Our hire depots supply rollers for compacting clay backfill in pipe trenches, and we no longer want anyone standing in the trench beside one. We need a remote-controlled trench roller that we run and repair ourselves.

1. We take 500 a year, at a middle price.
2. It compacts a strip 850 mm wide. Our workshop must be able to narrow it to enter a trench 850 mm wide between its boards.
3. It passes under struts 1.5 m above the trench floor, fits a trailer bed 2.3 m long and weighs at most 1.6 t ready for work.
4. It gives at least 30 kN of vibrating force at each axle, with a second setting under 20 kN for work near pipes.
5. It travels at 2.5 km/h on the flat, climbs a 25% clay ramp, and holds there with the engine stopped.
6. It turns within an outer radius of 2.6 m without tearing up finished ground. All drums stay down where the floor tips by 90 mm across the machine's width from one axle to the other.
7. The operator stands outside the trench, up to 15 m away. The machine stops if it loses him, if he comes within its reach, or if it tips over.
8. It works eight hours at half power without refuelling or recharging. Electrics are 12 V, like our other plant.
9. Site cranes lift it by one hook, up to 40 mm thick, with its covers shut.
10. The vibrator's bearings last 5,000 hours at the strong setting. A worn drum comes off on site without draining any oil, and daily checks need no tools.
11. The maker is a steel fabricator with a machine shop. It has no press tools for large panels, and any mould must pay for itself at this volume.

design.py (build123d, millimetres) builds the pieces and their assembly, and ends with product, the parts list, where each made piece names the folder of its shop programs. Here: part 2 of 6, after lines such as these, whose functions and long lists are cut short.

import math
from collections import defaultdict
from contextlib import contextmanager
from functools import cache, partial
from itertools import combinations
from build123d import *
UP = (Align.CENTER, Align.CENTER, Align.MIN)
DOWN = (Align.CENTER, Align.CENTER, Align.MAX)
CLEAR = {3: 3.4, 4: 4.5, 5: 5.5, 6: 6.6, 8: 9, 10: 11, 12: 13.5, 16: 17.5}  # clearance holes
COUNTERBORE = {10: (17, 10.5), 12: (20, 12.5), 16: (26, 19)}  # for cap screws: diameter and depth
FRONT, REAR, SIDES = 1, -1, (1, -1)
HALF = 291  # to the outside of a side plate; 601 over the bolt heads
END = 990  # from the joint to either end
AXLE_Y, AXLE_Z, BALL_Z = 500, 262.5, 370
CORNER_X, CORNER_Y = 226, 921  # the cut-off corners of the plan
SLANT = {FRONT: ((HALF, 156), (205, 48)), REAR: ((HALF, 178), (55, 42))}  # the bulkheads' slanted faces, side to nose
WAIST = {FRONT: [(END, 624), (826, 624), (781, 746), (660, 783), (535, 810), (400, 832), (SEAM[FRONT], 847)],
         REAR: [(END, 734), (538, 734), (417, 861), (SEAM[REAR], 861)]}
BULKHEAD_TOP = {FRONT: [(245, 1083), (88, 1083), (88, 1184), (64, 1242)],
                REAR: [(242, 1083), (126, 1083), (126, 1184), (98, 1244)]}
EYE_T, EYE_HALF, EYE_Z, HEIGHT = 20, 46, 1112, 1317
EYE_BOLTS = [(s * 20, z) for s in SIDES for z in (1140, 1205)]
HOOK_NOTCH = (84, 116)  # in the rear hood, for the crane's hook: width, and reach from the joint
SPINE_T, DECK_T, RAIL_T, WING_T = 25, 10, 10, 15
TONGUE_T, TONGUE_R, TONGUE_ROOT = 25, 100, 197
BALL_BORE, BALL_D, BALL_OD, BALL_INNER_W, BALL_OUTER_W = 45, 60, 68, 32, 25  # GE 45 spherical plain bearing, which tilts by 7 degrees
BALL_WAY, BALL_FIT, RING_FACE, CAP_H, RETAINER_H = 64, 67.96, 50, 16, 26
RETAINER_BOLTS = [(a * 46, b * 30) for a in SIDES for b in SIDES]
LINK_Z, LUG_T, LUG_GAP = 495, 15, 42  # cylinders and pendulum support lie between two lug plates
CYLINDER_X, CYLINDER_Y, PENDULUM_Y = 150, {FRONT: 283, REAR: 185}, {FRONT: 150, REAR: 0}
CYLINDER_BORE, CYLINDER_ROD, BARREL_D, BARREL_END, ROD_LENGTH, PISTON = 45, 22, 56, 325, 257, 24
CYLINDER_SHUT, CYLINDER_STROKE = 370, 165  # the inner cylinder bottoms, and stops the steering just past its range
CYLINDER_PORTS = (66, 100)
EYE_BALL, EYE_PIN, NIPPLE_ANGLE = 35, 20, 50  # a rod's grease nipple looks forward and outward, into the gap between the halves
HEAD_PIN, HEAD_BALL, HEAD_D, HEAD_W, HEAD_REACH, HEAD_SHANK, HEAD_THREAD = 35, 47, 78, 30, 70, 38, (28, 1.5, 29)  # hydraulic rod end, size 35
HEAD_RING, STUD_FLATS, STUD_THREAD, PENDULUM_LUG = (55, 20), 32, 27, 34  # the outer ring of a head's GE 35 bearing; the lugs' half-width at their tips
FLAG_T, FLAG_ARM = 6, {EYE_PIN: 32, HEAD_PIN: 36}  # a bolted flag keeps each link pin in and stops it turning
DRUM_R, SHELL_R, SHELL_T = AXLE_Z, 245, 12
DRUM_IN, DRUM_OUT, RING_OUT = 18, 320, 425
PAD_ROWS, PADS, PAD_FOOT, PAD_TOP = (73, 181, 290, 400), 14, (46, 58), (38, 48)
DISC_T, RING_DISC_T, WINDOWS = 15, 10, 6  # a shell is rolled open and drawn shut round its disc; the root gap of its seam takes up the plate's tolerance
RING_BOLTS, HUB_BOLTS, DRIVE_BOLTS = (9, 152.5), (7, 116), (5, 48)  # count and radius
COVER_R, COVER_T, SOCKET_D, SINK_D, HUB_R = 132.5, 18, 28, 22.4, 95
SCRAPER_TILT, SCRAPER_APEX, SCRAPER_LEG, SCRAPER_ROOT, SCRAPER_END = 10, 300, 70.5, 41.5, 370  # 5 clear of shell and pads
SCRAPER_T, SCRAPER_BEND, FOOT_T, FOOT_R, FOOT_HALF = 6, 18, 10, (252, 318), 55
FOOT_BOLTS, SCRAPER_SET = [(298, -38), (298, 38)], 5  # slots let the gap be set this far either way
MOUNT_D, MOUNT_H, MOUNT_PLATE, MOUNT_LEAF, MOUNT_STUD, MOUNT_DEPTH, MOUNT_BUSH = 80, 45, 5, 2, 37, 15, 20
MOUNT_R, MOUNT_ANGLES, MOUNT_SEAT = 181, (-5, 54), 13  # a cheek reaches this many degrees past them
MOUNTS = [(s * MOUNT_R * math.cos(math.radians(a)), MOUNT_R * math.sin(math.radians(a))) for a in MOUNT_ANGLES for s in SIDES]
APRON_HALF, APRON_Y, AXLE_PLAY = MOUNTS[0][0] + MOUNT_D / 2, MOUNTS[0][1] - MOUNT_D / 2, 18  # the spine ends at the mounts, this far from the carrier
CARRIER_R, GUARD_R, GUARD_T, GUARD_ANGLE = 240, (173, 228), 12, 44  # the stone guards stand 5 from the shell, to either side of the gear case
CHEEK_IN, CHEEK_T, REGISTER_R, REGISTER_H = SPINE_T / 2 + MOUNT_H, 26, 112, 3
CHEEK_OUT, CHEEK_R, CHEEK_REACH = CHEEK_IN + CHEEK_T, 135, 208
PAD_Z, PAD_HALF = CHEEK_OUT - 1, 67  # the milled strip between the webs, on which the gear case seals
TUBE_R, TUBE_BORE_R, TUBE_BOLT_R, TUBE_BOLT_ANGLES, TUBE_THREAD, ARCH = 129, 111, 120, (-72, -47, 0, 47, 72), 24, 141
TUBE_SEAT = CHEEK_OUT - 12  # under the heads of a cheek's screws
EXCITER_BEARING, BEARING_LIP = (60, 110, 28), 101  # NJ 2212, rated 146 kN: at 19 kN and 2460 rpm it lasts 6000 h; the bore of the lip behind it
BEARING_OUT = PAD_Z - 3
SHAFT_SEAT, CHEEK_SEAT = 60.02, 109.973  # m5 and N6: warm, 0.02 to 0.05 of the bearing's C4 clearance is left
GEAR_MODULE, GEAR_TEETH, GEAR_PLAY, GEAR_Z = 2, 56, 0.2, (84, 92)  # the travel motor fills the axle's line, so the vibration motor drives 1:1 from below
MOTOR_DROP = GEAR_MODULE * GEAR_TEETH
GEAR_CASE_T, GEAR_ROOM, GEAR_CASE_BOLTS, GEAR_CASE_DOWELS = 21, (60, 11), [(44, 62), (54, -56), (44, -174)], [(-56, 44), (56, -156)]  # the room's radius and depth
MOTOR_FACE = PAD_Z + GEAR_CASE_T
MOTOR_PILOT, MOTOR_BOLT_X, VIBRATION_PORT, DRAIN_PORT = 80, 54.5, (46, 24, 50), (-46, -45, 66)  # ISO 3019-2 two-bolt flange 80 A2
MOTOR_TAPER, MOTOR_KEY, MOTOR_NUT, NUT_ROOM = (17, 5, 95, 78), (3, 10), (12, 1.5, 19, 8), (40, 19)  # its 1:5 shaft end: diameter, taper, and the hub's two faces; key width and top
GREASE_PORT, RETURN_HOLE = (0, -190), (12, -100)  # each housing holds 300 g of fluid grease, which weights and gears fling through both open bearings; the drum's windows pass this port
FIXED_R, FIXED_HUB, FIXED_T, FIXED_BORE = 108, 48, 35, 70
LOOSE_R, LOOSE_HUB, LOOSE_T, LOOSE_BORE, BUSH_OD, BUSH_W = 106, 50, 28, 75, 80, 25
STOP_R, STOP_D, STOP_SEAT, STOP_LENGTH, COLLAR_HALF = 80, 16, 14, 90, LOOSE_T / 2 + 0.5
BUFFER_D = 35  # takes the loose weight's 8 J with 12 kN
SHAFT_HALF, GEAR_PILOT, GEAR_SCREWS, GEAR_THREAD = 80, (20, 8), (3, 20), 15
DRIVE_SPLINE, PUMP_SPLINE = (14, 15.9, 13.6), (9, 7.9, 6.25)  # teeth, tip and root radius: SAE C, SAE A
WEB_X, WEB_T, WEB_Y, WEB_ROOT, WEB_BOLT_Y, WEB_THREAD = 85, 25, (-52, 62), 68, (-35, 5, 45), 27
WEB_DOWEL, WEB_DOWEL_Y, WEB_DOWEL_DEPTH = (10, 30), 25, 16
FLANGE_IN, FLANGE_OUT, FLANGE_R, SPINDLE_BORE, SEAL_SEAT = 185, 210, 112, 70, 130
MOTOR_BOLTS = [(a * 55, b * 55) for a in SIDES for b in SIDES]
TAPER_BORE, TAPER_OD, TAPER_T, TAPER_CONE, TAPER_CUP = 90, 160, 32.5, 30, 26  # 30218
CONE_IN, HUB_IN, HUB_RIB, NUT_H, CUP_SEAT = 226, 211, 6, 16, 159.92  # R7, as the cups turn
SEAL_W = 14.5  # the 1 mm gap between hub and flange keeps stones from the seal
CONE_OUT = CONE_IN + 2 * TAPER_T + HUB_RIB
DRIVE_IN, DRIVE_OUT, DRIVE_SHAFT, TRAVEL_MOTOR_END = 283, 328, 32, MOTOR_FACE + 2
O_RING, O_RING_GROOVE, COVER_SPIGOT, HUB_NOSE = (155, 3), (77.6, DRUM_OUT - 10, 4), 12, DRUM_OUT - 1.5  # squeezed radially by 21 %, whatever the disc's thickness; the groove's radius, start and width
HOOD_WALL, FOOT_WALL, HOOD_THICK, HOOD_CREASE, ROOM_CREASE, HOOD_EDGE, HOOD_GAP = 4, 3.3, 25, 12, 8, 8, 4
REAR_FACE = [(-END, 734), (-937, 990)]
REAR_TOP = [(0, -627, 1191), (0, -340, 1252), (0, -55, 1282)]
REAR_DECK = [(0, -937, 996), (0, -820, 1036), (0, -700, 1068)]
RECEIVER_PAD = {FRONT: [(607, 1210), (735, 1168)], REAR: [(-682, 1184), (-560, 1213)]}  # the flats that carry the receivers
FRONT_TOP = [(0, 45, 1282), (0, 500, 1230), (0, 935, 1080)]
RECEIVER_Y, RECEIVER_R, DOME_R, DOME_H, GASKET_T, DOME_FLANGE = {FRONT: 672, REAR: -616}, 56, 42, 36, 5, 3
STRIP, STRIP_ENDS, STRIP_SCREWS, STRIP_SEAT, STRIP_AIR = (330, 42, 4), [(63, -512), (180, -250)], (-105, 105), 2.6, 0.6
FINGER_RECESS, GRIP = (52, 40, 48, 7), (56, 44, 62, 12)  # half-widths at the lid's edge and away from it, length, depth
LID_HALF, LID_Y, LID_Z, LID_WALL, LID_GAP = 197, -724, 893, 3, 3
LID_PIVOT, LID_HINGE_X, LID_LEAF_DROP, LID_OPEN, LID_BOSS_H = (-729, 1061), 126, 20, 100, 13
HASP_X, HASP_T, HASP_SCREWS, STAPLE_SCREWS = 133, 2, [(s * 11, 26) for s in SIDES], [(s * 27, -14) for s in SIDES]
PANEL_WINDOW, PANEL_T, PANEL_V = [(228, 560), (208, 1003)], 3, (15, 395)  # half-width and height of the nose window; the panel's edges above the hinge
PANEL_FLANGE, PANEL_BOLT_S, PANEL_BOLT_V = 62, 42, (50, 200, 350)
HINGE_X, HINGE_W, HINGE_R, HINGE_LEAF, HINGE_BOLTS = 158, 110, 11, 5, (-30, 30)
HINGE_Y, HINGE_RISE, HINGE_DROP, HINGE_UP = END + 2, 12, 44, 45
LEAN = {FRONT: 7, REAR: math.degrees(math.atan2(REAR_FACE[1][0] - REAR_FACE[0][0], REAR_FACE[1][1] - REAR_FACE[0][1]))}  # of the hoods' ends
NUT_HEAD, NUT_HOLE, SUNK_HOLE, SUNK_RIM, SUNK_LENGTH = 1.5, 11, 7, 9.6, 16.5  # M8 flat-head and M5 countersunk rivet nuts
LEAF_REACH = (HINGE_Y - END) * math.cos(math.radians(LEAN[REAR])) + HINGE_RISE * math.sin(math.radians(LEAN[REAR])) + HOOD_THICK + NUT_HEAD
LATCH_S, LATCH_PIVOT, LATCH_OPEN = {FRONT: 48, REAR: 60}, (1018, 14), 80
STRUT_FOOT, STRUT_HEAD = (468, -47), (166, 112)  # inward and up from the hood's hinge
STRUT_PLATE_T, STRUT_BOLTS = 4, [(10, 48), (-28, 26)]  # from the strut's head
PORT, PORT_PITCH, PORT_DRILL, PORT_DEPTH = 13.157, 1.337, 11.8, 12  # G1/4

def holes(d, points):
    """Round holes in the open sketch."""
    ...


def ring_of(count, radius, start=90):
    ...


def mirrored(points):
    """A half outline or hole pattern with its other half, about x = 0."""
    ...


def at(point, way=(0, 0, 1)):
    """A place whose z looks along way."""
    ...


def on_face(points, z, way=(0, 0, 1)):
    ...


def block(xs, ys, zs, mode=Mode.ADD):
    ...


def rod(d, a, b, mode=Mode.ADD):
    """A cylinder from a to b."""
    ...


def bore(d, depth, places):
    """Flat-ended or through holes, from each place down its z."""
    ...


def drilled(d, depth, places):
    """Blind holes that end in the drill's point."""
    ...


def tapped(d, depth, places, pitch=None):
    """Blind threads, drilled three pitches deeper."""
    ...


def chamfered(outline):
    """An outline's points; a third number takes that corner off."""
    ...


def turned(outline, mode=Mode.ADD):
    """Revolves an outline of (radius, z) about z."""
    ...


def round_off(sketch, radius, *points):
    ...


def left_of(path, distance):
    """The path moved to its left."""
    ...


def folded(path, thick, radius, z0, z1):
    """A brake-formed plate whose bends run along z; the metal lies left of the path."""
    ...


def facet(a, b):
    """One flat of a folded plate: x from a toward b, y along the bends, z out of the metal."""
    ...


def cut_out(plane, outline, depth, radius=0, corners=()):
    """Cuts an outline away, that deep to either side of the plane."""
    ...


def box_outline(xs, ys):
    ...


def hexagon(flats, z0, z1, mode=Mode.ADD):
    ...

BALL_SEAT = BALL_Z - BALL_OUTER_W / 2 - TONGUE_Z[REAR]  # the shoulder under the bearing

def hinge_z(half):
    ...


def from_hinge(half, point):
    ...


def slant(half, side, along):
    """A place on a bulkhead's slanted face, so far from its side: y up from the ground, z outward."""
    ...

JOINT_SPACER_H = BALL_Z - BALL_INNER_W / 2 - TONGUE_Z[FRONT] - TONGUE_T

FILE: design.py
PIN_TOP = TONGUE_T + JOINT_SPACER_H + BALL_INNER_W - 1  # short of the ring's face, so that the screw clamps tongue, spacer and ring
PIN_HEAD = 11
SCREW_SEAT = COUNTERBORE[16][1] - PIN_HEAD  # the screw lies sunk in the pin's head
JOINT_PIN = [(COUNTERBORE[16][0] / 2, -PIN_HEAD), (44, -PIN_HEAD, 2), (44, 0), (BALL_BORE / 2 + 0.025, 0), (BALL_BORE / 2 + 0.025, TONGUE_T), (BALL_BORE / 2 - 0.01, TONGUE_T + 2),
             (BALL_BORE / 2 - 0.01, PIN_TOP, 1), (CLEAR[16] / 2, PIN_TOP), (CLEAR[16] / 2, SCREW_SEAT), (COUNTERBORE[16][0] / 2, SCREW_SEAT)]
JOINT_SPACER = [(BALL_BORE / 2 + 0.1, 0, 0.5), (33, 0, 0.5), (33, 4), (RING_FACE / 2, 8.5), (RING_FACE / 2, JOINT_SPACER_H), (BALL_BORE / 2 + 0.1, JOINT_SPACER_H)]
JOINT_CAP = [(8, 0), (RING_FACE / 2, 0, 0.5), (RING_FACE / 2, CAP_H, 5), (8, CAP_H)]
RING_PROUD = BALL_SEAT + BALL_OUTER_W - TONGUE_T
RETAINER = [(0, 30), (BALL_WAY / 2, 30), (BALL_WAY / 2, RING_PROUD), (BALL_OD / 2 + 0.05, RING_PROUD), (BALL_OD / 2 + 0.05, 0, 0.5), (67.5, 0, 0.5), (67.5, RETAINER_H, 3), (43, RETAINER_H), (43, 38), (30, 47), (0, 47)]


def make_joint_pin():
    with BuildPart() as pin:
        turned(JOINT_PIN)
    return pin.part


def make_joint_spacer():
    with BuildPart() as spacer:
        turned(JOINT_SPACER)
    return spacer.part


def make_joint_cap():
    with BuildPart() as cap:
        turned(JOINT_CAP)
    return cap.part


def make_retainer():
    with BuildPart() as retainer:
        turned(RETAINER)
        bore(CLEAR[10], RETAINER_H, on_face(RETAINER_BOLTS, RETAINER_H))
    return retainer.part


def nipple(radius, angle):
    """A capped grease nipple in an eye of that radius"""
    root, neck, tip = [(*ring_of(1, radius + out, angle)[0], 0) for out in (-3, 4, 12)]
    rod(9, root, neck)
    rod(6.5, neck, tip)


def spherical_eye(nipple_angle):
    """The eye of a cylinder: its pin stands along z, its shank points to +x."""
    Cylinder(25, 18)
    block((15, 34), (-13, 13), (-9, 9))
    nipple(25, nipple_angle)
    Sphere(EYE_BALL / 2, mode=Mode.SUBTRACT)


def make_eye_ball(ball, pin):
    """With the spacer sleeves that centre it between the lugs."""
    with BuildPart() as eye:
        Sphere(ball / 2 - 0.05)
        Cylinder(pin / 2 + 2.5, LUG_GAP - 0.6)
        Hole(pin / 2)
    return eye.part


def link_pin_outline(d):
    tip = -2 * LUG_T - LUG_GAP - 3
    return [(0, tip), (d / 2 - 0.025, tip, 1.5), (d / 2 - 0.025, FLAG_T + 5, 0.5), (0, FLAG_T + 5)]


def make_link_pin(d):
    with BuildPart() as pin:
        turned(link_pin_outline(d))
    return pin.part


def make_pin_flag(d):
    with BuildPart() as flag:
        with BuildSketch():
            Circle(d / 2 + 6)
            SlotCenterPoint((FLAG_ARM[d] / 2, 0), (0, 0), 24)
            holes(d + 0.1, [(0, 0)])
            holes(CLEAR[8], [(FLAG_ARM[d], 0)])
        extrude(amount=FLAG_T)
    return flag.part


HEAD_MOUTH = at((HEAD_REACH, 0, 0), (1, 0, 0))


def make_joint_head():
    """Its pin stands along z. Two screws draw its slit shank shut on the stud; their heads are sunk"""
    d, _, depth = HEAD_THREAD
    with BuildPart() as head:
        Cylinder(HEAD_D / 2, HEAD_W)
        block((24, HEAD_REACH - 4), (-HEAD_SHANK / 2 - 4, HEAD_SHANK / 2 + 4), (-HEAD_W / 2, HEAD_W / 2))
        rod(HEAD_SHANK, (HEAD_D / 2, 0, 0), (HEAD_REACH, 0, 0))
        block((HEAD_REACH - 24, HEAD_REACH - 2), (-33, 33), (-13, 13))
        block((HEAD_REACH - depth, HEAD_REACH), (-34, 34), (-1, 1), Mode.SUBTRACT)
        for s in SIDES:
            rod(10, (HEAD_REACH - 13, s * 23, -13), (HEAD_REACH - 13, s * 23, 13))
        nipple(HEAD_D / 2, -90)
        bore(d, depth, [HEAD_MOUTH])
        bore(HEAD_RING[0], (HEAD_W - HEAD_RING[1]) / 2, [at((0, 0, s * HEAD_W / 2), (0, 0, s)) for s in SIDES])
        Sphere(HEAD_BALL / 2, mode=Mode.SUBTRACT)
    return head.part


STUD_COLLAR = PENDULUM_Y[FRONT] / 2 - HEAD_REACH  # half its width
STUD_END = [(HEAD_THREAD[0] / 2 - 1.1, STUD_COLLAR), (HEAD_THREAD[0] / 2 - 1.1, STUD_COLLAR + 4), (HEAD_THREAD[0] / 2, STUD_COLLAR + 4),
            (HEAD_THREAD[0] / 2, STUD_COLLAR + STUD_THREAD, 1.2), (0, STUD_COLLAR + STUD_THREAD)]


def make_pendulum_stud():
    with BuildPart() as stud:
        hexagon(STUD_FLATS, 0, STUD_COLLAR)
        turned([(0, STUD_COLLAR), *STUD_END])
        mirror(about=Plane.XY)
    return stud.part


def make_cylinder_barrel():
    bottom = CYLINDER_SHUT - ROD_LENGTH
    with BuildPart() as barrel:
        spherical_eye(180)
        rod(26, (28, 0, 0), (44, 0, 0))
        rod(BARREL_D, (42, 0, 0), (BARREL_END, 0, 0))
        for x in (*CYLINDER_PORTS, BARREL_END - 36):
            rod(22, (x, 0, 20), (x, 0, 41))
        rod(10, (CYLINDER_PORTS[1], 0, 34), (BARREL_END - 36, 0, 34))  # the line to the rod's side
        rod(CYLINDER_BORE, (bottom, 0, 0), (bottom + PISTON + CYLINDER_STROKE, 0, 0), Mode.SUBTRACT)
        rod(CYLINDER_ROD + 0.1, (bottom, 0, 0), (BARREL_END, 0, 0), Mode.SUBTRACT)
    return barrel.part


def make_cylinder_rod():
    with BuildPart() as ram:
        spherical_eye(-NIPPLE_ANGLE)
        rod(CYLINDER_ROD, (28, 0, 0), (ROD_LENGTH, 0, 0))
        rod(CYLINDER_BORE - 0.1, (ROD_LENGTH - PISTON, 0, 0), (ROD_LENGTH, 0, 0))
    return ram.part


# ================================================================ Drums and scrapers

def make_shell(width):
    """Rolled from plate and welded along its seam."""
    with BuildPart() as shell:
        Cylinder(SHELL_R, width, align=UP)
        Hole(SHELL_R - SHELL_T)
    return shell.part


def pad_wedge():
    with BuildPart() as body:
        with BuildSketch(Plane.XY.offset(-2)):
            RectangleRounded(*PAD_FOOT, 7)
        with BuildSketch(Plane.XY.offset(DRUM_R - SHELL_R + 0.5)):
            RectangleRounded(*PAD_TOP, 5)
        loft(ruled=True)
    return body.part


def make_pad():
    """It stands on the shell with x along the axle."""
    height = DRUM_R - SHELL_R
    with BuildPart() as pad:
        add(pad_wedge())
        with Locations(Plane(origin=(0, 0, -SHELL_R), x_dir=(0, 0, -1), z_dir=(1, 0, 0))):
            Cylinder(DRUM_R, 100, mode=Mode.INTERSECT)
            Cylinder(SHELL_R, 100, mode=Mode.SUBTRACT)
        fillet(pad.edges().filter_by_position(Axis.Z, height - 3, height + 1), 2.5)
    return pad.part


def spoked_disc(hole):
    """Six windows at the rim let the clay out."""
    Circle(SHELL_R - SHELL_T - 0.1)
    Circle(hole / 2, mode=Mode.SUBTRACT)
    with PolarLocations(0, WINDOWS):
        Polygon((186, -22), (206, -42), (240, -42), (240, 42), (206, 42), (186, 22), align=None, mode=Mode.SUBTRACT)


def make_drum_disc():
    with BuildPart() as disc:
        with BuildSketch():
            spoked_disc(2 * HUB_R + 0.5)
            holes(CLEAR[12], ring_of(*HUB_BOLTS))
            holes(12, ring_of(*RING_BOLTS))
        extrude(amount=DISC_T)
    return disc.part


def make_ring_disc():
    with BuildPart() as disc:
        with BuildSketch():
            spoked_disc(2 * COVER_R + 1)
            holes(CLEAR[12], ring_of(*RING_BOLTS))
        extrude(amount=RING_DISC_T)
    return disc.part


SCRAPER_ANGLES = (SCRAPER_TILT, SCRAPER_TILT + 180)
SCRAPER_IN = SPINE_T / 2 + FOOT_T
SCRAPER_TIP = SCRAPER_LEG / math.sqrt(2)
SCRAPER_PATH = [(SCRAPER_APEX - SCRAPER_TIP, -SCRAPER_TIP), (SCRAPER_APEX, 0), (SCRAPER_APEX - SCRAPER_TIP, SCRAPER_TIP)]
SCRAPER_BACK = SCRAPER_APEX - (SCRAPER_BEND + SCRAPER_T) * (math.sqrt(2) - 1)


def make_scraper_blade():
    """A vee whose two rows of teeth reach between the pads, for either way of travel."""
    with BuildPart() as blade:
        folded(SCRAPER_PATH, SCRAPER_T, SCRAPER_BEND, SCRAPER_IN, SCRAPER_END)
        for row in PAD_ROWS[:3]:
            depth = SCRAPER_LEG - SCRAPER_ROOT
            cut_out(facet(*SCRAPER_PATH[:2]), [(-1, row - 34), (depth, row - 27), (depth, row + 27), (-1, row + 34)], 10, 5, [1, 2])
        split(bisect_by=Plane.XZ, keep=Keep.TOP)
        mirror(about=Plane.XZ)
    return blade.part


def make_scraper_rib():
    with BuildPart() as rib:
        with BuildSketch():
            Polygon((0, 0), (26, 0), (26, 60), (10, SCRAPER_END - SCRAPER_IN - 20), (0, SCRAPER_END - SCRAPER_IN - 10), align=None)
        extrude(amount=SCRAPER_T)
    return rib.part


def make_scraper_foot():
    with BuildPart() as foot:
        with BuildSketch():
            with Locations((sum(FOOT_R) / 2, 0)):
                RectangleRounded(FOOT_R[1] - FOOT_R[0], 2 * FOOT_HALF, 6)
            with Locations(*FOOT_BOLTS):
                SlotCenterToCenter(2 * SCRAPER_SET, CLEAR[12], mode=Mode.SUBTRACT)
        extrude(amount=FOOT_T)
    return foot.part


# ================================================================ Axle housing and exciter

MOTOR_AT = (0, -MOTOR_DROP)
TUBE_BOLTS = mirrored([ring_of(1, TUBE_BOLT_R, angle)[0] for angle in TUBE_BOLT_ANGLES])
TUBE_DOWEL = (0, TUBE_BOLT_R)  # the register centres a cheek, and this clocks it
VIBRATION_BOLTS = [(s * MOTOR_BOLT_X, -MOTOR_DROP) for s in SIDES]
WEB_BOLTS = [(s * WEB_X, y) for s in SIDES for y in WEB_BOLT_Y]
WEB_DOWELS = [(s * WEB_X, WEB_DOWEL_Y) for s in SIDES]
COVER_BOLTS = mirrored(GEAR_CASE_BOLTS)
TUBE_END = [(TUBE_R, CHEEK_IN), (REGISTER_R, CHEEK_IN, 0.5), (REGISTER_R, CHEEK_IN - REGISTER_H - 1), (TUBE_BORE_R, CHEEK_IN - REGISTER_H - 1)]
REGISTER_PLAY = 0.08  # it lets the two bearings stand 2 minutes of arc out of line at most, of the 4 that they bear
REGISTER = [(REGISTER_R - REGISTER_PLAY / 2, CHEEK_IN), (REGISTER_R - REGISTER_PLAY / 2, CHEEK_IN - REGISTER_H, 0.5), (0, CHEEK_IN - REGISTER_H), (0, CHEEK_IN)]
BEARING_SEAT = [(0, CHEEK_IN - REGISTER_H), (CHEEK_SEAT / 2 + 0.8, CHEEK_IN - REGISTER_H), (CHEEK_SEAT / 2, CHEEK_IN - REGISTER_H + 0.8), (CHEEK_SEAT / 2, BEARING_OUT),
                (BEARING_LIP / 2, BEARING_OUT), (BEARING_LIP / 2, CHEEK_OUT), (0, CHEEK_OUT)]
LOBE = [(PAD_HALF - 1, 74), (PAD_HALF - 1, -178), (36, -204)]  # half the outline of the gear case, and of the cheek's lobe under it


def make_carrier():
    """Welded under the exciter tube, it closes the gap between the drums and holds the scrapers, which so move with the drums."""
    with BuildPart() as carrier:
        with BuildSketch():
            Circle(CARRIER_R)
            Rectangle(2 * CARRIER_R, CARRIER_R, align=(Align.CENTER, Align.MIN), mode=Mode.SUBTRACT)
            with Locations(*[Rot(0, 0, angle) for angle in SCRAPER_ANGLES]):
                Polygon(*chamfered([(200, -FOOT_HALF), (FOOT_R[1], -FOOT_HALF, 4), (FOOT_R[1], FOOT_HALF, 4), (200, FOOT_HALF)]), align=None)
            with Locations(Rot(0, 0, SCRAPER_TILT)):  # gussets under both arms
                Polygon((145, -186), (238, -135), (312, -FOOT_HALF), (145, -FOOT_HALF), align=None)
                Polygon((-210, -110), (-210, -FOOT_HALF), (-275, -FOOT_HALF), align=None)
            with Locations((0, APRON_Y - AXLE_PLAY)):
                RectangleRounded(2 * (APRON_HALF + AXLE_PLAY), 300, MOUNT_D / 2 + AXLE_PLAY, align=(Align.CENTER, Align.MIN), mode=Mode.SUBTRACT)
            Circle(TUBE_R + 0.2, mode=Mode.SUBTRACT)
            holes(CLEAR[12], [Rot(0, 0, angle) * Pos(*bolt) for angle in SCRAPER_ANGLES for bolt in FOOT_BOLTS])
        extrude(amount=SPINE_T)
    return carrier.part


def make_stone_guard():
    """Stands square to the shell, so that stones in the drum roll before it and don't wedge under the gear case."""
    with BuildPart() as guard:
        with BuildSketch():
            Polygon(*box_outline(GUARD_R, (SPINE_T / 2, MOTOR_FACE)), align=None)
        extrude(amount=GUARD_T)
    return guard.part


def lobe_outline():
    with BuildSketch() as lobe:
        Polygon(*mirrored(LOBE)[::-1], align=None)
        fillet(lobe.vertices(), 20)
    return lobe.sketch


def cheek_outline():
    """A flange with two wings for the mounts, between which the hoses pass, and a lobe for the gear case."""
    edges = (MOUNT_ANGLES[0] - MOUNT_SEAT, MOUNT_ANGLES[1] + MOUNT_SEAT)
    wing, lobe = [(0, 0), *[ring_of(1, 2 * CHEEK_REACH, angle)[0] for angle in edges]], lobe_outline()
    with BuildSketch() as view:
        Polygon(*wing, align=None)
        mirror(about=Plane.YZ)
        Circle(CHEEK_REACH, mode=Mode.INTERSECT)
        Circle(CHEEK_R)
        add(lobe)
        round_off(view, 16, *mirrored([ring_of(1, r, angle)[0] for r in (CHEEK_R, CHEEK_REACH) for angle in edges]), *mirrored([(LOBE[0][0], -CHEEK_R)]))
    return view.sketch


def make_cheek():
    """Closes the exciter tube, seats its bearing and hangs on four rubber mounts. Flange, register and seat are turned in one chucking after welding."""
    outline = cheek_outline()
    with BuildPart() as cheek:
        extrude(Pos(0, 0, CHEEK_IN) * outline, amount=CHEEK_T, dir=(0, 0, 1))
        turned(REGISTER)
        turned(BEARING_SEAT, Mode.SUBTRACT)
        block((-PAD_HALF, PAD_HALF), (-CHEEK_REACH, CHEEK_REACH), (PAD_Z, CHEEK_OUT), Mode.SUBTRACT)
        bore(CLEAR[12], CHEEK_T, on_face(MOUNTS, CHEEK_OUT))
        bore(CLEAR[10], CHEEK_T, on_face(TUBE_BOLTS, CHEEK_OUT))
        bore(COUNTERBORE[10][0], CHEEK_OUT - TUBE_SEAT, on_face(TUBE_BOLTS, CHEEK_OUT))
        bore(8, CHEEK_T, on_face([TUBE_DOWEL], CHEEK_OUT))
        bore(*NUT_ROOM, on_face([MOTOR_AT], PAD_Z))
        bore(RETURN_HOLE[0], CHEEK_T + REGISTER_H, on_face([(0, RETURN_HOLE[1])], CHEEK_OUT))
        tapped(8, 16, on_face(COVER_BOLTS, PAD_Z))
        drilled(6, 11, on_face(GEAR_CASE_DOWELS, PAD_Z))
    return cheek.part


def web_outline(stock=0):
    length = FLANGE_IN - CHEEK_OUT
    return [(0, -WEB_ROOT), (length - 20, WEB_Y[0]), *box_outline((0, length + stock), WEB_Y)[1:3], (length - 20, WEB_Y[1]), (0, WEB_ROOT)]


def make_web():
    """Two on each cheek reach out past the travel motor to the spindle."""
    length = FLANGE_IN - CHEEK_OUT
    with BuildPart() as web:
        with BuildSketch():
            Polygon(*web_outline(), align=None)
        extrude(amount=WEB_T)
        tapped(12, WEB_THREAD, [at((length, y, WEB_T / 2), (1, 0, 0)) for y in WEB_BOLT_Y])
        drilled(WEB_DOWEL[0], WEB_DOWEL_DEPTH + 1, [at((length, WEB_DOWEL_Y, WEB_T / 2), (1, 0, 0))])
    return web.part


def make_exciter_tube():
    """Its ends and the recesses for the cheeks' registers are ground once the carrier is welded on."""
    with BuildPart() as tube:
        turned([*TUBE_END, *[(r, -z, *chamfer) for r, z, *chamfer in TUBE_END[::-1]]])
        for s in SIDES:
            tapped(10, TUBE_THREAD, on_face(TUBE_BOLTS, s * CHEEK_IN, (0, 0, s)))
            drilled(8, 14, on_face([TUBE_DOWEL], s * CHEEK_IN, (0, 0, s)))
    return tube.part


def spline(shape, play=0):
    teeth, tip, root = shape
    corners = ((root, -0.325), (tip, -0.15), (tip, 0.15), (root, 0.325))
    return [p for k in range(teeth) for r, share in corners for p in ring_of(1, r + play, 360 * (k + share) / teeth + math.copysign(1, share) * math.degrees(play / r))]


def splined(shape, z0, z1, mode=Mode.ADD):
    """A splined shaft end, or the hole for one."""
    with BuildSketch(Plane.XY.offset(z0)) as section:
        Polygon(*spline(shape, -0.06 if mode == Mode.ADD else 0), align=None)
    extrude(section.sketch, amount=z1 - z0, mode=mode)


BEARING_IN = BEARING_OUT - EXCITER_BEARING[2]
SHAFT_SHOULDER = BEARING_IN - 0.2  # its flat reaches to 69.4 across, where the bearing asks for 69
SHAFT_SIDE = [(LOOSE_BORE / 2 - 0.05, COLLAR_HALF), (FIXED_BORE / 2 + 0.025, COLLAR_HALF), (FIXED_BORE / 2 + 0.025, SHAFT_SHOULDER, 0.3),
              (SHAFT_SEAT / 2, SHAFT_SHOULDER), (SHAFT_SEAT / 2, SHAFT_HALF, 1), (0, SHAFT_HALF)]
EXCITER_SHAFT = [*[(p[0], -p[1], *p[2:]) for p in SHAFT_SIDE[::-1]], *SHAFT_SIDE]
SHAFT_PILOT = [(GEAR_PILOT[0] / 2 - 0.01, SHAFT_HALF), (GEAR_PILOT[0] / 2 - 0.01, SHAFT_HALF + GEAR_PILOT[1], 0.5), (0, SHAFT_HALF + GEAR_PILOT[1]), (0, SHAFT_HALF)]
RELIEF, SHAFT_RELIEFS = (2.5, 0.3), [SHAFT_SIDE[1], SHAFT_SIDE[3]]  # grinding reliefs: width and depth, and the shoulders that have them
WEIGHT_KEY, WEIGHT_KEY_Z = (12, 8, 28), COLLAR_HALF + FIXED_T / 2 + 1
KEY_FLOOR = FIXED_BORE / 2 - 5

def make_exciter_shaft():
    with BuildPart() as shaft:
        turned(EXCITER_SHAFT)
        turned(SHAFT_PILOT)
        for s in SIDES:
            for r, z in SHAFT_RELIEFS:
                turned(box_outline((r - RELIEF[1], r + 1), (s * z, s * (z + RELIEF[0]))), Mode.SUBTRACT)
        with BuildSketch(Plane.ZX.offset(KEY_FLOOR)):
            with Locations((WEIGHT_KEY_Z, 0), (-WEIGHT_KEY_Z, 0)):
                SlotOverall(WEIGHT_KEY[2], WEIGHT_KEY[0])
        extrude(amount=10, mode=Mode.SUBTRACT)
        tapped(6, GEAR_THREAD, on_face(ring_of(*GEAR_SCREWS), SHAFT_HALF))
    return shaft.part


def half_moon(sketch, radius, hub):
    Circle(radius)
    Rectangle(2 * radius, radius, align=(Align.CENTER, Align.MIN), mode=Mode.SUBTRACT)
    Circle(hub)
    round_off(sketch, 5, (hub, 0), (-hub, 0))


KEYWAY_TOP = KEY_FLOOR + WEIGHT_KEY[1] + 0.3


def lead_in(d, thickness):
    """Chamfers both mouths of a weight's bore."""
    for z, inward in ((0, 1), (thickness, -1)):
        turned([(0, z), (d / 2 + 1, z), (d / 2, z + inward), (0, z + inward)], Mode.SUBTRACT)


def make_fixed_weight():
    with BuildPart() as weight:
        with BuildSketch() as view:
            half_moon(view, FIXED_R, FIXED_HUB)
            with Locations((STOP_R, 0)):
                Circle(17)
            round_off(view, 4, (STOP_R - 17, 0), (STOP_R + 17, 0))
            holes(STOP_SEAT, [(STOP_R, 0)])
            Circle(FIXED_BORE / 2, mode=Mode.SUBTRACT)
            Rectangle(WEIGHT_KEY[0], KEYWAY_TOP, align=(Align.CENTER, Align.MIN), mode=Mode.SUBTRACT)
        extrude(amount=FIXED_T)
        lead_in(FIXED_BORE, FIXED_T)
    return weight.part


STOP_END = [(STOP_D / 2, COLLAR_HALF), (STOP_SEAT / 2 + 0.025, COLLAR_HALF), (STOP_SEAT / 2 + 0.025, STOP_LENGTH / 2, 1), (0, STOP_LENGTH / 2)]


def make_stop_pin():
    """Pressed into both fixed weights, up to its shoulders."""
    with BuildPart() as pin:
        turned([(0, 0), (STOP_D / 2, 0), *STOP_END])
        mirror(about=Plane.XY)
    return pin.part


def make_loose_weight():
    """The stop pin's buffer drives it by one edge or the other, half a turn apart."""
    with BuildPart() as weight:
        with BuildSketch() as view:
            half_moon(view, LOOSE_R, LOOSE_HUB)
            holes(BUFFER_D + 0.2, [(s * STOP_R, 0.1) for s in SIDES])
            Circle(BUSH_OD / 2, mode=Mode.SUBTRACT)
        extrude(amount=LOOSE_T)
        lead_in(BUSH_OD, LOOSE_T)
    return weight.part


def make_exciter_outer_ring():
    _, outside, width = EXCITER_BEARING
    with BuildPart() as ring:
        turned([(36.05, 4), (48, 4), (48, 0), (outside / 2, 0, 1), (outside / 2, width, 1), (48, width), (48, width - 4), (36.05, width - 4)])
    return ring.part


def make_exciter_inner_ring():
    inside, _, width = EXCITER_BEARING
    with BuildPart() as ring:
        turned([(inside / 2, 0, 1), (38.75, 0), (38.75, 3.9), (36, 3.9), (36, width), (inside / 2, width, 1)])
    return ring.part


GEAR_TIP, GEAR_ROOT = (GEAR_MODULE * (GEAR_TEETH / 2 + k) for k in (1, -1.25))
TAPER_END = (MOTOR_TAPER[0] - (MOTOR_TAPER[2] - MOTOR_TAPER[3]) / MOTOR_TAPER[1]) / 2
SHAFT_GEAR = [(GEAR_PILOT[0] / 2, SHAFT_HALF, 0.5), (28, SHAFT_HALF, 0.5), (28, GEAR_Z[0]), (GEAR_TIP, GEAR_Z[0]), (GEAR_TIP, GEAR_Z[1]), (GEAR_PILOT[0] / 2, GEAR_Z[1])]
MOTOR_GEAR = [(TAPER_END, MOTOR_TAPER[3]), (17, MOTOR_TAPER[3], 0.5), (17, GEAR_Z[0]), (GEAR_TIP, GEAR_Z[0]), (GEAR_TIP, GEAR_Z[1]), (17, GEAR_Z[1]), (17, MOTOR_TAPER[2], 0.5), (MOTOR_TAPER[0] / 2, MOTOR_TAPER[2])]


def cut_teeth():
    """Involute flanks of 20 degrees, each as one arc; a tooth stands on +x."""
    pitch_r, pressure = MOTOR_DROP / 2, math.radians(20)
    involute = lambda angle: math.tan(angle) - angle
    half_gap = lambda r: math.degrees((math.pi * GEAR_MODULE + GEAR_PLAY) / (4 * pitch_r) - involute(pressure) + involute(math.acos(pitch_r * math.cos(pressure) / r)))
    upper, lower = ([ring_of(1, r, s * half_gap(r))[0] for r in (GEAR_ROOT, pitch_r, GEAR_TIP + 0.2)] for s in SIDES)
    with BuildSketch() as gap:
        with BuildLine():
            ThreePointArc(*lower)
            Line(lower[2], upper[2])
            ThreePointArc(*upper)
            Line(upper[0], lower[0])
        make_face()
    with BuildSketch(Plane.XY.offset(GEAR_Z[0])) as gaps:
        with PolarLocations(0, GEAR_TEETH, 180 / GEAR_TEETH):
            add(gap.sketch)
    extrude(gaps.sketch, amount=GEAR_Z[1] - GEAR_Z[0], dir=(0, 0, 1), mode=Mode.SUBTRACT)


def make_shaft_gear():
    with BuildPart() as gear:
        turned(SHAFT_GEAR)
        cut_teeth()
        with Locations(*on_face(ring_of(*GEAR_SCREWS), GEAR_Z[1])):
            CounterSinkHole(CLEAR[6] / 2, 2.24 * 3, GEAR_Z[1] - SHAFT_HALF, 90)
    return gear.part


def make_motor_gear():
    with BuildPart() as gear:
        turned(MOTOR_GEAR)
        cut_teeth()
        block((-MOTOR_KEY[0] / 2, MOTOR_KEY[0] / 2), (0, MOTOR_KEY[1]), MOTOR_TAPER[:1:-1], Mode.SUBTRACT)
    return gear.part


def gear_room():
    """Round both gears, with a way down to the grease port."""
    with BuildSketch() as room:
        with Locations((0, 0), MOTOR_AT):
            Circle(GEAR_ROOM[0])
        SlotCenterPoint(MOTOR_AT, GREASE_PORT, 18)
    return room.sketch


def make_gear_case():
    """Dowelled to the right cheek, it centres the vibration motor."""
    outline, room = lobe_outline(), gear_room()
    with BuildPart() as case:
        extrude(Pos(0, 0, PAD_Z) * outline, amount=GEAR_CASE_T, dir=(0, 0, 1))
        extrude(Pos(0, 0, PAD_Z) * room, amount=GEAR_ROOM[1], dir=(0, 0, 1), mode=Mode.SUBTRACT)
        for d, points in ((MOTOR_PILOT, [MOTOR_AT]), (10, VIBRATION_BOLTS), (CLEAR[8], COVER_BOLTS), (6, GEAR_CASE_DOWELS), (PORT, [GREASE_PORT])):
            bore(d, GEAR_CASE_T, on_face(points, MOTOR_FACE))
    return case.part


BLANK_T = 11


def make_blank_cover():
    """Closes the left cheek; its plug lets the grease out."""
    outline = lobe_outline()
    with BuildPart() as cover:
        with BuildSketch():
            add(outline)
            holes(CLEAR[8], COVER_BOLTS)
            holes(PORT, [MOTOR_AT])
        extrude(amount=BLANK_T)
    return cover.part


def make_grease_nipple():
    with BuildPart() as nipple:
        turned([(0, -7), (PORT / 2, -7, 0.8), (PORT / 2, 0), (4, 0), (4, 7), (2.4, 9), (2.4, 10.5), (3.25, 11.5), (3.25, 15, 1.5), (0, 15)])
        hexagon(14, 0, 5)
    return nipple.part


def make_vibration_motor():
    with BuildPart() as motor:
        with BuildSketch():
            SlotOverall(2 * MOTOR_BOLT_X + 24, 36)
            Circle(MOTOR_PILOT / 2 + 7)
            holes(CLEAR[10], [(x, 0) for x, _ in VIBRATION_BOLTS])
        extrude(amount=11)
        with BuildSketch(Plane.XY.offset(11)):
            with Locations((0, -14)):
                RectangleRounded(76, 100, 22)
        extrude(amount=67)
        Cylinder(MOTOR_PILOT / 2 - 0.03, 5, align=DOWN)
        rod(20, (-VIBRATION_PORT[0], *VIBRATION_PORT[1:]), VIBRATION_PORT)
        rod(16, (0, *DRAIN_PORT[1:]), DRAIN_PORT)
        rod(MOTOR_TAPER[0] + 1.1, (0, 0, -5), (0, 0, 60), Mode.SUBTRACT)
        rod(36.1, (0, 0, 24), (0, 0, 44), Mode.SUBTRACT)
    return motor.part


MOTOR_THREAD = (MOTOR_TAPER[3] - 11, MOTOR_TAPER[3] + 1)


def make_vibration_motor_shaft():
    """With its Woodruff key; the nut draws the gear up the taper."""
    d, taper, wide, narrow = MOTOR_TAPER
    tip, neck = MOTOR_THREAD
    with BuildPart() as shaft:
        turned([(0, tip), (MOTOR_NUT[0] / 2, tip, 0.8), (MOTOR_NUT[0] / 2, neck), (TAPER_END + (neck - narrow) / taper / 2, neck), (d / 2, wide), (d / 2, wide + 1), (d / 2 + 0.5, wide + 1),
                (d / 2 + 0.5, MOTOR_FACE + 59), (0, MOTOR_FACE + 59)])
        rod(36, (0, 0, MOTOR_FACE + 24.1), (0, 0, MOTOR_FACE + 43.9))
        block((0.01 - MOTOR_KEY[0] / 2, MOTOR_KEY[0] / 2 - 0.01), (0, MOTOR_KEY[1] - 0.4), (neck + 2, wide - 2))
    return shaft.part


# ================================================================ Hubs and travel motors

SPINDLE_END = CONE_OUT + NUT_H + 1
CUP_IN = CONE_IN + TAPER_T
HUB_FLANGE = (DRUM_OUT - DISC_T - 18, DRUM_OUT - DISC_T)
SPINDLE = [(SPINDLE_BORE / 2, FLANGE_IN, 1), (FLANGE_R, FLANGE_IN, 1), (FLANGE_R, FLANGE_OUT, 1), (SEAL_SEAT / 2, FLANGE_OUT), (SEAL_SEAT / 2, CONE_IN, 1),
           (TAPER_BORE / 2, CONE_IN), (TAPER_BORE / 2, CONE_OUT - 6), (43.4, CONE_OUT - 6), (43.4, CONE_OUT - 1), (TAPER_BORE / 2, CONE_OUT - 1),
           (TAPER_BORE / 2, SPINDLE_END, 1.5), (SPINDLE_BORE / 2, SPINDLE_END, 1)]
HUB = [(CUP_SEAT / 2, HUB_IN, 1), (HUB_R, HUB_IN, 1), (HUB_R, HUB_FLANGE[0] - 6), (HUB_R + 6, HUB_FLANGE[0]), (COVER_R - 1.5, HUB_FLANGE[0], 1), (COVER_R - 1.5, HUB_FLANGE[1], 1),
       (HUB_R, HUB_FLANGE[1]), (HUB_R, HUB_NOSE, 1), (CUP_SEAT / 2, HUB_NOSE, 1.5), (CUP_SEAT / 2, CUP_IN + HUB_RIB), (73, CUP_IN + HUB_RIB), (73, CUP_IN), (CUP_SEAT / 2, CUP_IN)]
HUB_COVER = [(0, DRIVE_OUT), (62.05, DRIVE_OUT), (62.05, DRUM_OUT), (72, DRUM_OUT), (72, DRUM_OUT - COVER_SPIGOT), (CUP_SEAT / 2 - 0.05, DRUM_OUT - COVER_SPIGOT, 0.5), (CUP_SEAT / 2 - 0.05, DRUM_OUT),
             (COVER_R, DRUM_OUT, 0.5), (COVER_R, DRUM_OUT + 11), (98, DRUM_OUT + COVER_T), (0, DRUM_OUT + COVER_T)]
DRIVE_FLANGE = [(DRIVE_SPLINE[2], DRIVE_IN, 1), (30, DRIVE_IN, 1), (30, SPINDLE_END + 2), (62, SPINDLE_END + 2, 0.5), (62, DRIVE_OUT, 0.5), (DRIVE_SPLINE[2], DRIVE_OUT, 0.5)]
SPACER_W = 2 * (TAPER_T - TAPER_CONE) + HUB_RIB
SPACER = [(TAPER_BORE / 2 + 0.1, 0, 0.5), (50, 0, 0.5), (50, SPACER_W, 0.5), (TAPER_BORE / 2 + 0.1, SPACER_W, 0.5)]
COVER_SEAT = DRUM_OUT + 7


def make_spindle():
    with BuildPart() as spindle:
        turned(SPINDLE)
        bore(CLEAR[12], FLANGE_OUT - FLANGE_IN, on_face(WEB_BOLTS, FLANGE_OUT))
        bore(*COUNTERBORE[12], on_face(WEB_BOLTS, FLANGE_OUT))
        bore(10, FLANGE_OUT - FLANGE_IN, on_face(MOTOR_BOLTS, FLANGE_OUT))
        bore(WEB_DOWEL[0], FLANGE_OUT - FLANGE_IN, on_face(WEB_DOWELS, FLANGE_OUT))
    return spindle.part


def make_hub():
    with BuildPart() as hub:
        turned(HUB)
        bore(12, HUB_FLANGE[1] - HUB_FLANGE[0], on_face(ring_of(*HUB_BOLTS), HUB_FLANGE[1]))
    return hub.part


def make_spacer_ring():
    """Ground to the width measured on its own hub, 10.6 to 11.8, so that the taper bearings roll with 1 to 3 N m."""
    with BuildPart() as ring:
        turned(SPACER)
    return ring.part


def make_hub_cover():
    with BuildPart() as cover:
        turned(HUB_COVER)
        turned(box_outline((O_RING_GROOVE[0], CUP_SEAT / 2), (O_RING_GROOVE[1], sum(O_RING_GROOVE[1:]))), Mode.SUBTRACT)
        bore(CLEAR[12], COVER_T, on_face(ring_of(*HUB_BOLTS), DRUM_OUT + COVER_T))
        bore(SOCKET_D, DRUM_OUT + COVER_T - COVER_SEAT, on_face(ring_of(*HUB_BOLTS), DRUM_OUT + COVER_T))
        with Locations(*on_face(ring_of(*DRIVE_BOLTS), DRUM_OUT + COVER_T)):
            CounterSinkHole(CLEAR[10] / 2, SINK_D / 2, DRUM_OUT + COVER_T - DRIVE_OUT, 90)
    return cover.part


def make_drive_flange():
    with BuildPart() as flange:
        turned(DRIVE_FLANGE)
        splined(DRIVE_SPLINE, DRIVE_IN, DRIVE_OUT, Mode.SUBTRACT)
        bore(10, DRIVE_OUT - SPINDLE_END, on_face(ring_of(*DRIVE_BOLTS), DRIVE_OUT))
    return flange.part


def make_taper_cup():
    with BuildPart() as cup:
        turned([(66.3, 0), (TAPER_OD / 2, 0, 1.5), (TAPER_OD / 2, TAPER_CUP), (73.75, TAPER_CUP)])
    return cup.part


def make_taper_cone():
    """Inner ring with its rollers and cage."""
    front = TAPER_T - TAPER_CONE
    with BuildPart() as cone:
        turned([(TAPER_BORE / 2, front), (54, front), (54, 6), (67.45, 4.2), (73.18, 24.2), (62, 27), (62, TAPER_T), (TAPER_BORE / 2, TAPER_T, 1.5)])
    return cone.part


def make_slotted_nut():
    with BuildPart() as nut:
        turned([(TAPER_BORE / 2, 0), (60, 0), (60, NUT_H, 4), (TAPER_BORE / 2, NUT_H)])
        with PolarLocations(60, 4):
            Box(8, 10, 2 * NUT_H, mode=Mode.SUBTRACT)
    return nut.part


def make_hub_seal():
    with BuildPart() as seal:
        turned([(SEAL_SEAT / 2, 0), (77, 0), (77, 2), (78, 2), (78, 0), (TAPER_OD / 2, 0), (TAPER_OD / 2, SEAL_W, 1), (68, SEAL_W), (68, 10), (SEAL_SEAT / 2, 10)])
    return seal.part


def make_o_ring():
    with BuildPart() as ring:
        Torus(sum(O_RING) / 2, O_RING[1] / 2)
    return ring.part


MOTOR_PORTS = [(-30, 78, 132), (30, 78, 132), (0, 78, 155)]  # both working ports and the brake's
MOTOR_DRAINS = [(x, 78, 155) for x, _, _ in MOTOR_PORTS[:2]]


def make_travel_motor():
    with BuildPart() as motor:
        turned([(0, TRAVEL_MOTOR_END), (62, TRAVEL_MOTOR_END, 5), (62, FLANGE_IN), (SPINDLE_BORE / 2 - 0.03, FLANGE_IN), (SPINDLE_BORE / 2 - 0.03, DRIVE_IN - 4, 1), (0, DRIVE_IN - 4)])
        with BuildSketch(Plane.XY.offset(FLANGE_IN)):
            RectangleRounded(136, 136, 13)
            holes(CLEAR[10], MOTOR_BOLTS)
        extrude(amount=-14)
        block((-41, 41), (30, 68), (116, 168))
        for x, y, z in MOTOR_PORTS + MOTOR_DRAINS:
            rod(20, (x, 60, z), (x, y, z))
        rod(DRIVE_SHAFT + 0.1, (0, 0, 130), (0, 0, DRIVE_IN), Mode.SUBTRACT)
        rod(70.1, (0, 0, 130), (0, 0, 165), Mode.SUBTRACT)
    return motor.part


def make_travel_motor_shaft():
    with BuildPart() as shaft:
        turned([(0, 130.1), (35, 130.1), (35, 164.9), (DRIVE_SHAFT / 2 - 0.01, 164.9), (DRIVE_SHAFT / 2 - 0.01, DRIVE_IN - 2), (0, DRIVE_IN - 2)])
        splined(DRIVE_SPLINE, DRIVE_IN - 2, DRIVE_OUT - 3)
    return shaft.part


# ================================================================ Hoods

def flat(a, b, c):
    """A flat facet through three points: its point and its normal, which looks out of the hood."""
    a, b, c = Vector(a), Vector(b), Vector(c)
    normal = (b - a).cross(c - a).normalized()
    inside = Vector(0, math.copysign(AXLE_Y, a.Y + b.Y + c.Y), 900)
    return a, normal if normal.dot(a - inside) > 0 else -normal


def across(a, b):
    """A flat facet that runs across the machine through two points (y, z)."""
    return flat((0, *a), (0, *b), (100, *a))


def crowned(*points):
    """A crowned facet: centre and radius of the sphere through three points of the middle plane, or through four points."""
    a, *others = map(Vector, points)
    rows = [(p - a, (p.length ** 2 - a.length ** 2) / 2) for p in others] + [(Vector(1, 0, 0), 0)]
    (u, p), (v, q), (w, r) = rows[:3]
    centre = (v.cross(w) * p + w.cross(u) * q + u.cross(v) * r) / u.dot(v.cross(w))
    return centre, (a - centre).length


def both_sides(*facets):
    flip = lambda v: Vector(-v.X, v.Y, v.Z) if isinstance(v, Vector) else v
    return [*facets, *[(flip(a), flip(b)) for a, b in facets]]


def faceted(facets, inset, crease):
    """The body that lies inset within all facets, its creases rounded to that radius."""
    with BuildPart() as core:
        with Locations((0, 0, 950)):
            Box(900, 2400, 1000)
        for point, way in facets:
            if isinstance(way, Vector):
                split(bisect_by=Plane(point - way * (inset + crease), z_dir=way), keep=Keep.BOTTOM)
            else:
                away = (point - core.part.center()).normalized()  # the sphere's seam and poles lie far from the hood
                with Locations(Plane(point, x_dir=away, z_dir=away.cross(Vector(1, 0.1, 0)))):
                    Sphere(way - inset - crease, mode=Mode.INTERSECT)
        offset(amount=crease, kind=Kind.ARC)
    return core.part


def plan_facets(half):
    (x0, y0), (x1, y1) = SLANT[half]
    return [*both_sides((Vector(HALF, 0, 0), Vector(1, 0, 0)), flat((x0, half * y0, 0), (x1, half * y1, 0), (x0, half * y0, 100))),
            (Vector(0, half * (y1 + 4 * (half == REAR)), 0), Vector(0, -half, 0))]


def hinge_place(half, x=0, lean=0):
    """On a hood hinge's pin: y outward, z up the leaf."""
    return Rot(0, 0, 90 - 90 * half) * Pos(x, HINGE_Y, hinge_z(half)) * Rot(lean, 0, 0)


def leaf_plane(half):
    return Plane(hinge_place(half, 0, LEAN[half]))


NOSE_CORNER = [(CORNER_X, END, 626), (HALF, CORNER_Y, 626)]


def hood_facets(half):
    """The convex bodies that make up a hood: those that are hollowed, and the bosses on them."""
    if half == FRONT:
        shell = [crowned((0, END + 2, 560), (0, 979, 800), (0, 936, 1070)), *plan_facets(half), crowned(*FRONT_TOP),
                 *both_sides(flat(*NOSE_CORNER, Vector(NOSE_CORNER[1]) + leaf_plane(FRONT).z_dir * 400),
                             crowned((HALF, 135, 1138), (HALF, 480, 1114), (HALF, 860, 1022), (207, 120, 1272)))]
        ridge = [across((592, 1230), (250, 1273)), across((250, 1273), (150, 1268)), across((606, 1185), (592, 1230)), (Vector(0, 150, 0), Vector(0, -1, 0)),
                 (Vector(0, 0, 1150), Vector(0, 0, -1)), *both_sides(flat((58, 600, 1190), (40, 590, 1230), (84, 300, 1262)))]
        seat = Plane(receiver_place(FRONT))
        rim = [Plane(seat.location * Rot(0, 0, 45 * k) * Pos(RECEIVER_R + 7, 0) * Rot(0, 32, 0)) for k in range(8)]
        return [shell], [ridge, [(seat.origin - seat.z_dir * 36, -seat.z_dir), *[(p.origin, p.z_dir) for p in (seat, *rim)]]]
    top = crowned(*REAR_TOP)
    low = [*plan_facets(half)[:3:2], (Vector(0, -450, 0), Vector(0, 1, 0)), across(*REAR_FACE), crowned(*REAR_DECK),
           *both_sides(flat((CORNER_X, -END, 734), (HALF, -CORNER_Y, 734), (HALF, -888, 940)),
                       flat((HALF, -895, 940), (HALF, -670, 1005), (210, -800, 1030)))]
    high = [*plan_facets(half), top, across((-690, 1070), (-627, 1182)), (Vector(0, 0, 690), Vector(0, 0, -1)),
            *both_sides(flat((200, -627, 1182), (205, -690, 1070), (HALF, -610, 1100)),
                        crowned((HALF, -615, 1098), (HALF, -421, 1125), (HALF, -190, 1138), (212, -300, 1251)))]
    boss = [across(*RECEIVER_PAD[REAR]), across((-712, 1072), (-680, 1175)), (Vector(0, -540, 0), Vector(0, 1, 0)), (Vector(0, 0, 1020), Vector(0, 0, -1)),
            *both_sides(flat((80, -712, 1072), (60, -680, 1175), (84, -630, 1180)))]
    ridge = [across((-540, 1241), (-270, 1270)), across((-270, 1270), (-150, 1264)), (Vector(0, -556, 1213), Vector(0, -0.8, 0.6)), (Vector(0, -150, 0), Vector(0, 1, 0)),
             (Vector(0, 0, 1190), Vector(0, 0, -1)), *both_sides(flat((23, -530, 1220), (7, -522, 1240), (126, -290, 1259)), (Vector(200, 0, 0), Vector(1, 0, 0)))]
    return [low, high], [boss, ridge]


def on_crown(points, x, y, toward=(1, 0, 0)):
    """The place on a crowned top that lies over (x, y): z out of it, x toward that side."""
    centre, radius = crowned(*points)
    out = Vector(x - centre.X, y - centre.Y, math.sqrt(radius ** 2 - (x - centre.X) ** 2 - (y - centre.Y) ** 2)) / radius
    return Plane(centre + out * radius, x_dir=out.cross(Vector(toward)).cross(out), z_dir=out).location


def receiver_place(half):
    (y0, z0), (y1, z1) = RECEIVER_PAD[half]
    return Pos(0, RECEIVER_Y[half], z0 + (RECEIVER_Y[half] - y0) * (z1 - z0) / (y1 - y0)) * Rot(math.degrees(math.atan2(z1 - z0, y1 - y0)), 0, 0)


def rear_face(x, z):
    """A place on the rear hood's end: y up it, z out of it."""
    (y0, z0), (y1, z1) = REAR_FACE
    return Pos(x, y0 + (z - z0) * (y1 - y0) / (z1 - z0), z) * Rot(90 - LEAN[REAR], 0, 0)


def wedge(sizes, way):
    """Facets of the lid's grip (way 1) or of the finger recess under it (-1): deepest at the lid's edge, they run out into the face."""
    wide, narrow, length, depth = sizes
    place = Plane(rear_face(0, LID_Z))
    a, b, c = (place.from_local_coords(p) for p in [(wide - depth, 0, way * depth), (narrow, way * length, 0), (wide, 0, 0)])
    (top, up), (flank, aside) = flat(a, b, a - Vector(50, 0, 0)), flat(a, b, c)
    return [(top, up * way), *both_sides((flank, aside * math.copysign(1, aside.X)))]


def half_spaces(facets, grown, box):
    """What is left of a box within flat facets."""
    with BuildPart() as body:
        block(*box)
        for point, way in facets:
            split(bisect_by=Plane(point + way * grown, z_dir=way), keep=Keep.BOTTOM)
    return body.part


def hood_edge(half):
    """The hood's lower edge in the side view, as (y, z) from the machine's end to the joint."""
    line = [(END + 100, WAIST[half][0][1]), *WAIST[half][1:], *BULKHEAD_TOP[half], (-50, BULKHEAD_TOP[half][-1][1])]
    return [(half * y, z) for y, z in line]


def hood_window(half):
    """The front hood's nose window, or the rear hood's two notches for the hinges."""
    (x0, z0), (x1, z1) = PANEL_WINDOW
    with BuildSketch() as window:
        if half == FRONT:
            Polygon((-x0, z0), (x0, z0), (x1, z1), (-x1, z1), align=None)
        else:
            with Locations(*[(s * HINGE_X, hinge_z(REAR) - 10) for s in SIDES]):
                Trapezoid(HINGE_W + 8, 50, 88)
        fillet(window.vertices().group_by(Axis.Y)[-1], 30 if half == FRONT else 4)
    return window.sketch


def end_plane(half):
    return Plane.XZ.offset(-half * (END - HOOD_THICK))


@cache
def hood_room(half, grown=0):
    """All that is under and inside a hood, which the mould's core fills."""
    shells, _ = hood_facets(half)
    edge, window = hood_edge(half), hood_window(half)
    if half == FRONT:
        leaf = leaf_plane(FRONT)
        shells = [[(leaf.from_local_coords((0, HOOD_THICK + PANEL_T + NUT_HEAD - LEAF_REACH, 0)), leaf.y_dir), *shells[0][1:]]]  # flat behind the nose, for the panel
    with BuildPart() as room:
        for facets in shells:
            add(faceted(facets, HOOD_THICK - grown, ROOM_CREASE + grown))
        with BuildSketch(Plane.YZ):
            Polygon(*[*edge, (edge[-1][0], 400), (edge[0][0], 400)][::half], align=None)
            offset(amount=HOOD_GAP + grown)
        extrude(amount=HALF + 100, both=True)
        with BuildSketch(end_plane(half)):
            add(window)
            if grown:
                offset(amount=grown)
        extrude(amount=85, both=True)
    return room.part


def lid_opening(grown):
    """The rear hood's control station, which the lid closes."""
    with BuildPart() as opening:
        with BuildSketch(Plane.XZ.offset(-LID_Y - grown)) as outline:
            with Locations((0, LID_Z - grown)):
                Rectangle(2 * (LID_HALF + grown), 300, align=(Align.CENTER, Align.MIN))
            fillet(outline.vertices().group_by(Axis.Y)[0], 16 + grown)
        extrude(amount=320)
        if grown:
            fillet(opening.edges().group_by(Axis.Y)[-1].filter_by_position(Axis.Z, 0, LID_Z + 200), HOOD_EDGE + 2)
    return opening.part


@cache
def hood_heart(half):
    """What lies one edge radius inside the moulding."""
    with BuildPart() as heart:
        for facets in hood_facets(half)[0]:
            add(faceted(facets, HOOD_EDGE, HOOD_CREASE - HOOD_EDGE))
        add(hood_room(half, HOOD_EDGE), mode=Mode.SUBTRACT)
        if half == REAR:
            add(lid_opening(LID_GAP + HOOD_EDGE), mode=Mode.SUBTRACT)
            add(half_spaces(wedge(FINGER_RECESS, -1), HOOD_EDGE, ((-80, 80), (-END, -900), (800, LID_Z))), mode=Mode.SUBTRACT)
            with BuildSketch(Plane.XY.offset(EYE_BOLTS[1][1])):
                RectangleRounded(HOOK_NOTCH[0] + 2 * HOOD_EDGE, 2 * (HOOK_NOTCH[1] + HOOD_EDGE), 2 * HOOD_CREASE + HOOD_EDGE)
            extrude(amount=HEIGHT - EYE_Z, mode=Mode.SUBTRACT)
    return heart.part


@cache
def hood_form(half, inset=0):
    """The moulding's outside (inset 0), or the air between its two walls; all edges are rounded."""
    shells, knobs = hood_facets(half)
    with BuildPart() as bosses:
        for facets in knobs:
            add(faceted(facets, inset, HOOD_CREASE - inset))
        if inset:  # the powder leaves no sharp ridge under a boss's foot
            for a, b in combinations([faceted(facets, FOOT_WALL, HOOD_CREASE - FOOT_WALL) for facets in shells + knobs], 2):
                add(a & b or [])
            split(bisect_by=Plane.XY.offset(REAR_DECK[1][2]), keep=Keep.TOP)
        add(hood_room(half, HOOD_EDGE), mode=Mode.SUBTRACT)
    with BuildPart() as form:
        add(hood_heart(half))
        offset(amount=HOOD_EDGE - inset, kind=Kind.ARC)
        add(bosses.part)
    return form.part


def strip_place(side):
    (x0, y0), (x1, y1) = STRIP_ENDS
    return on_crown(REAR_TOP, side * (x0 + x1) / 2, (y0 + y1) / 2, (side * (x1 - x0), y1 - y0, 0))


def strip_sag(x):
    radius = crowned(*REAR_TOP)[1]
    return radius - math.sqrt(radius ** 2 - x ** 2)


def lid_hinge_place(side):
    return Pos(side * LID_HINGE_X, *LID_PIVOT)


def staple_place():
    """On the sill of the control station: y outward."""
    return Pos(rear_face(HASP_X, LID_Z - LID_GAP).position) * Rot(0, 0, 180)


def panel_path():
    """The nose panel's outside, seen down its bends; its flanges follow the hood's corners."""
    corner = [tuple(leaf_plane(FRONT).to_local_coords(Vector(p)))[:2] for p in NOSE_CORNER]
    a, b = map(Vector, left_of(corner, -HOOD_THICK - NUT_HEAD))
    knee = a + (b - a) * ((PANEL_T - LEAF_REACH - a.Y) / (b.Y - a.Y))
    tip = knee + (b - a).normalized() * PANEL_FLANGE
    return mirrored([(tip.X, tip.Y), (knee.X, knee.Y)])


def panel_bolts():
    """In the panel's own frame, on the flanges' outside, z outward."""
    right_tip, right, left, left_tip = panel_path()
    return [Location(face) * Pos(s, v) for face, s in ((facet(right_tip, right), PANEL_FLANGE - PANEL_BOLT_S), (facet(left, left_tip), PANEL_BOLT_S)) for v in PANEL_BOLT_V]


def leaf_bolts(half, side):
    """On the outer face of a hinge's upper leaf, z outward."""
    return [hinge_place(half, side * HINGE_X, LEAN[half]) * at((x, -LEAF_REACH, HINGE_UP), (0, 1, 0)) for x in HINGE_BOLTS]


INWARD = Rot(180, 0, 0)


def strut_seat(half):
    """On the hood's inner wall: x toward the joint, y up."""
    return Rot(0, 0, 90 - 90 * half) * Plane(origin=(HALF - HOOD_THICK, *from_hinge(half, STRUT_HEAD)), x_dir=(0, -1, 0), z_dir=(-1, 0, 0)).location


def hood_nuts(half):
    """Rivet nuts in the inner wall, z into the hood's room."""
    flanges = [leaf_plane(FRONT).location * p for p in panel_bolts()] if half == FRONT else [p for s in SIDES for p in leaf_bolts(REAR, s)]
    return [*[p * Pos(0, 0, NUT_HEAD) * INWARD for p in flanges], *[strut_seat(half) * Pos(*p) for p in [(0, 0), *STRUT_BOLTS]]]


def latch_place(half, side):
    return Rot(0, 0, 90 - 90 * half) * slant(half, side, LATCH_S[half])
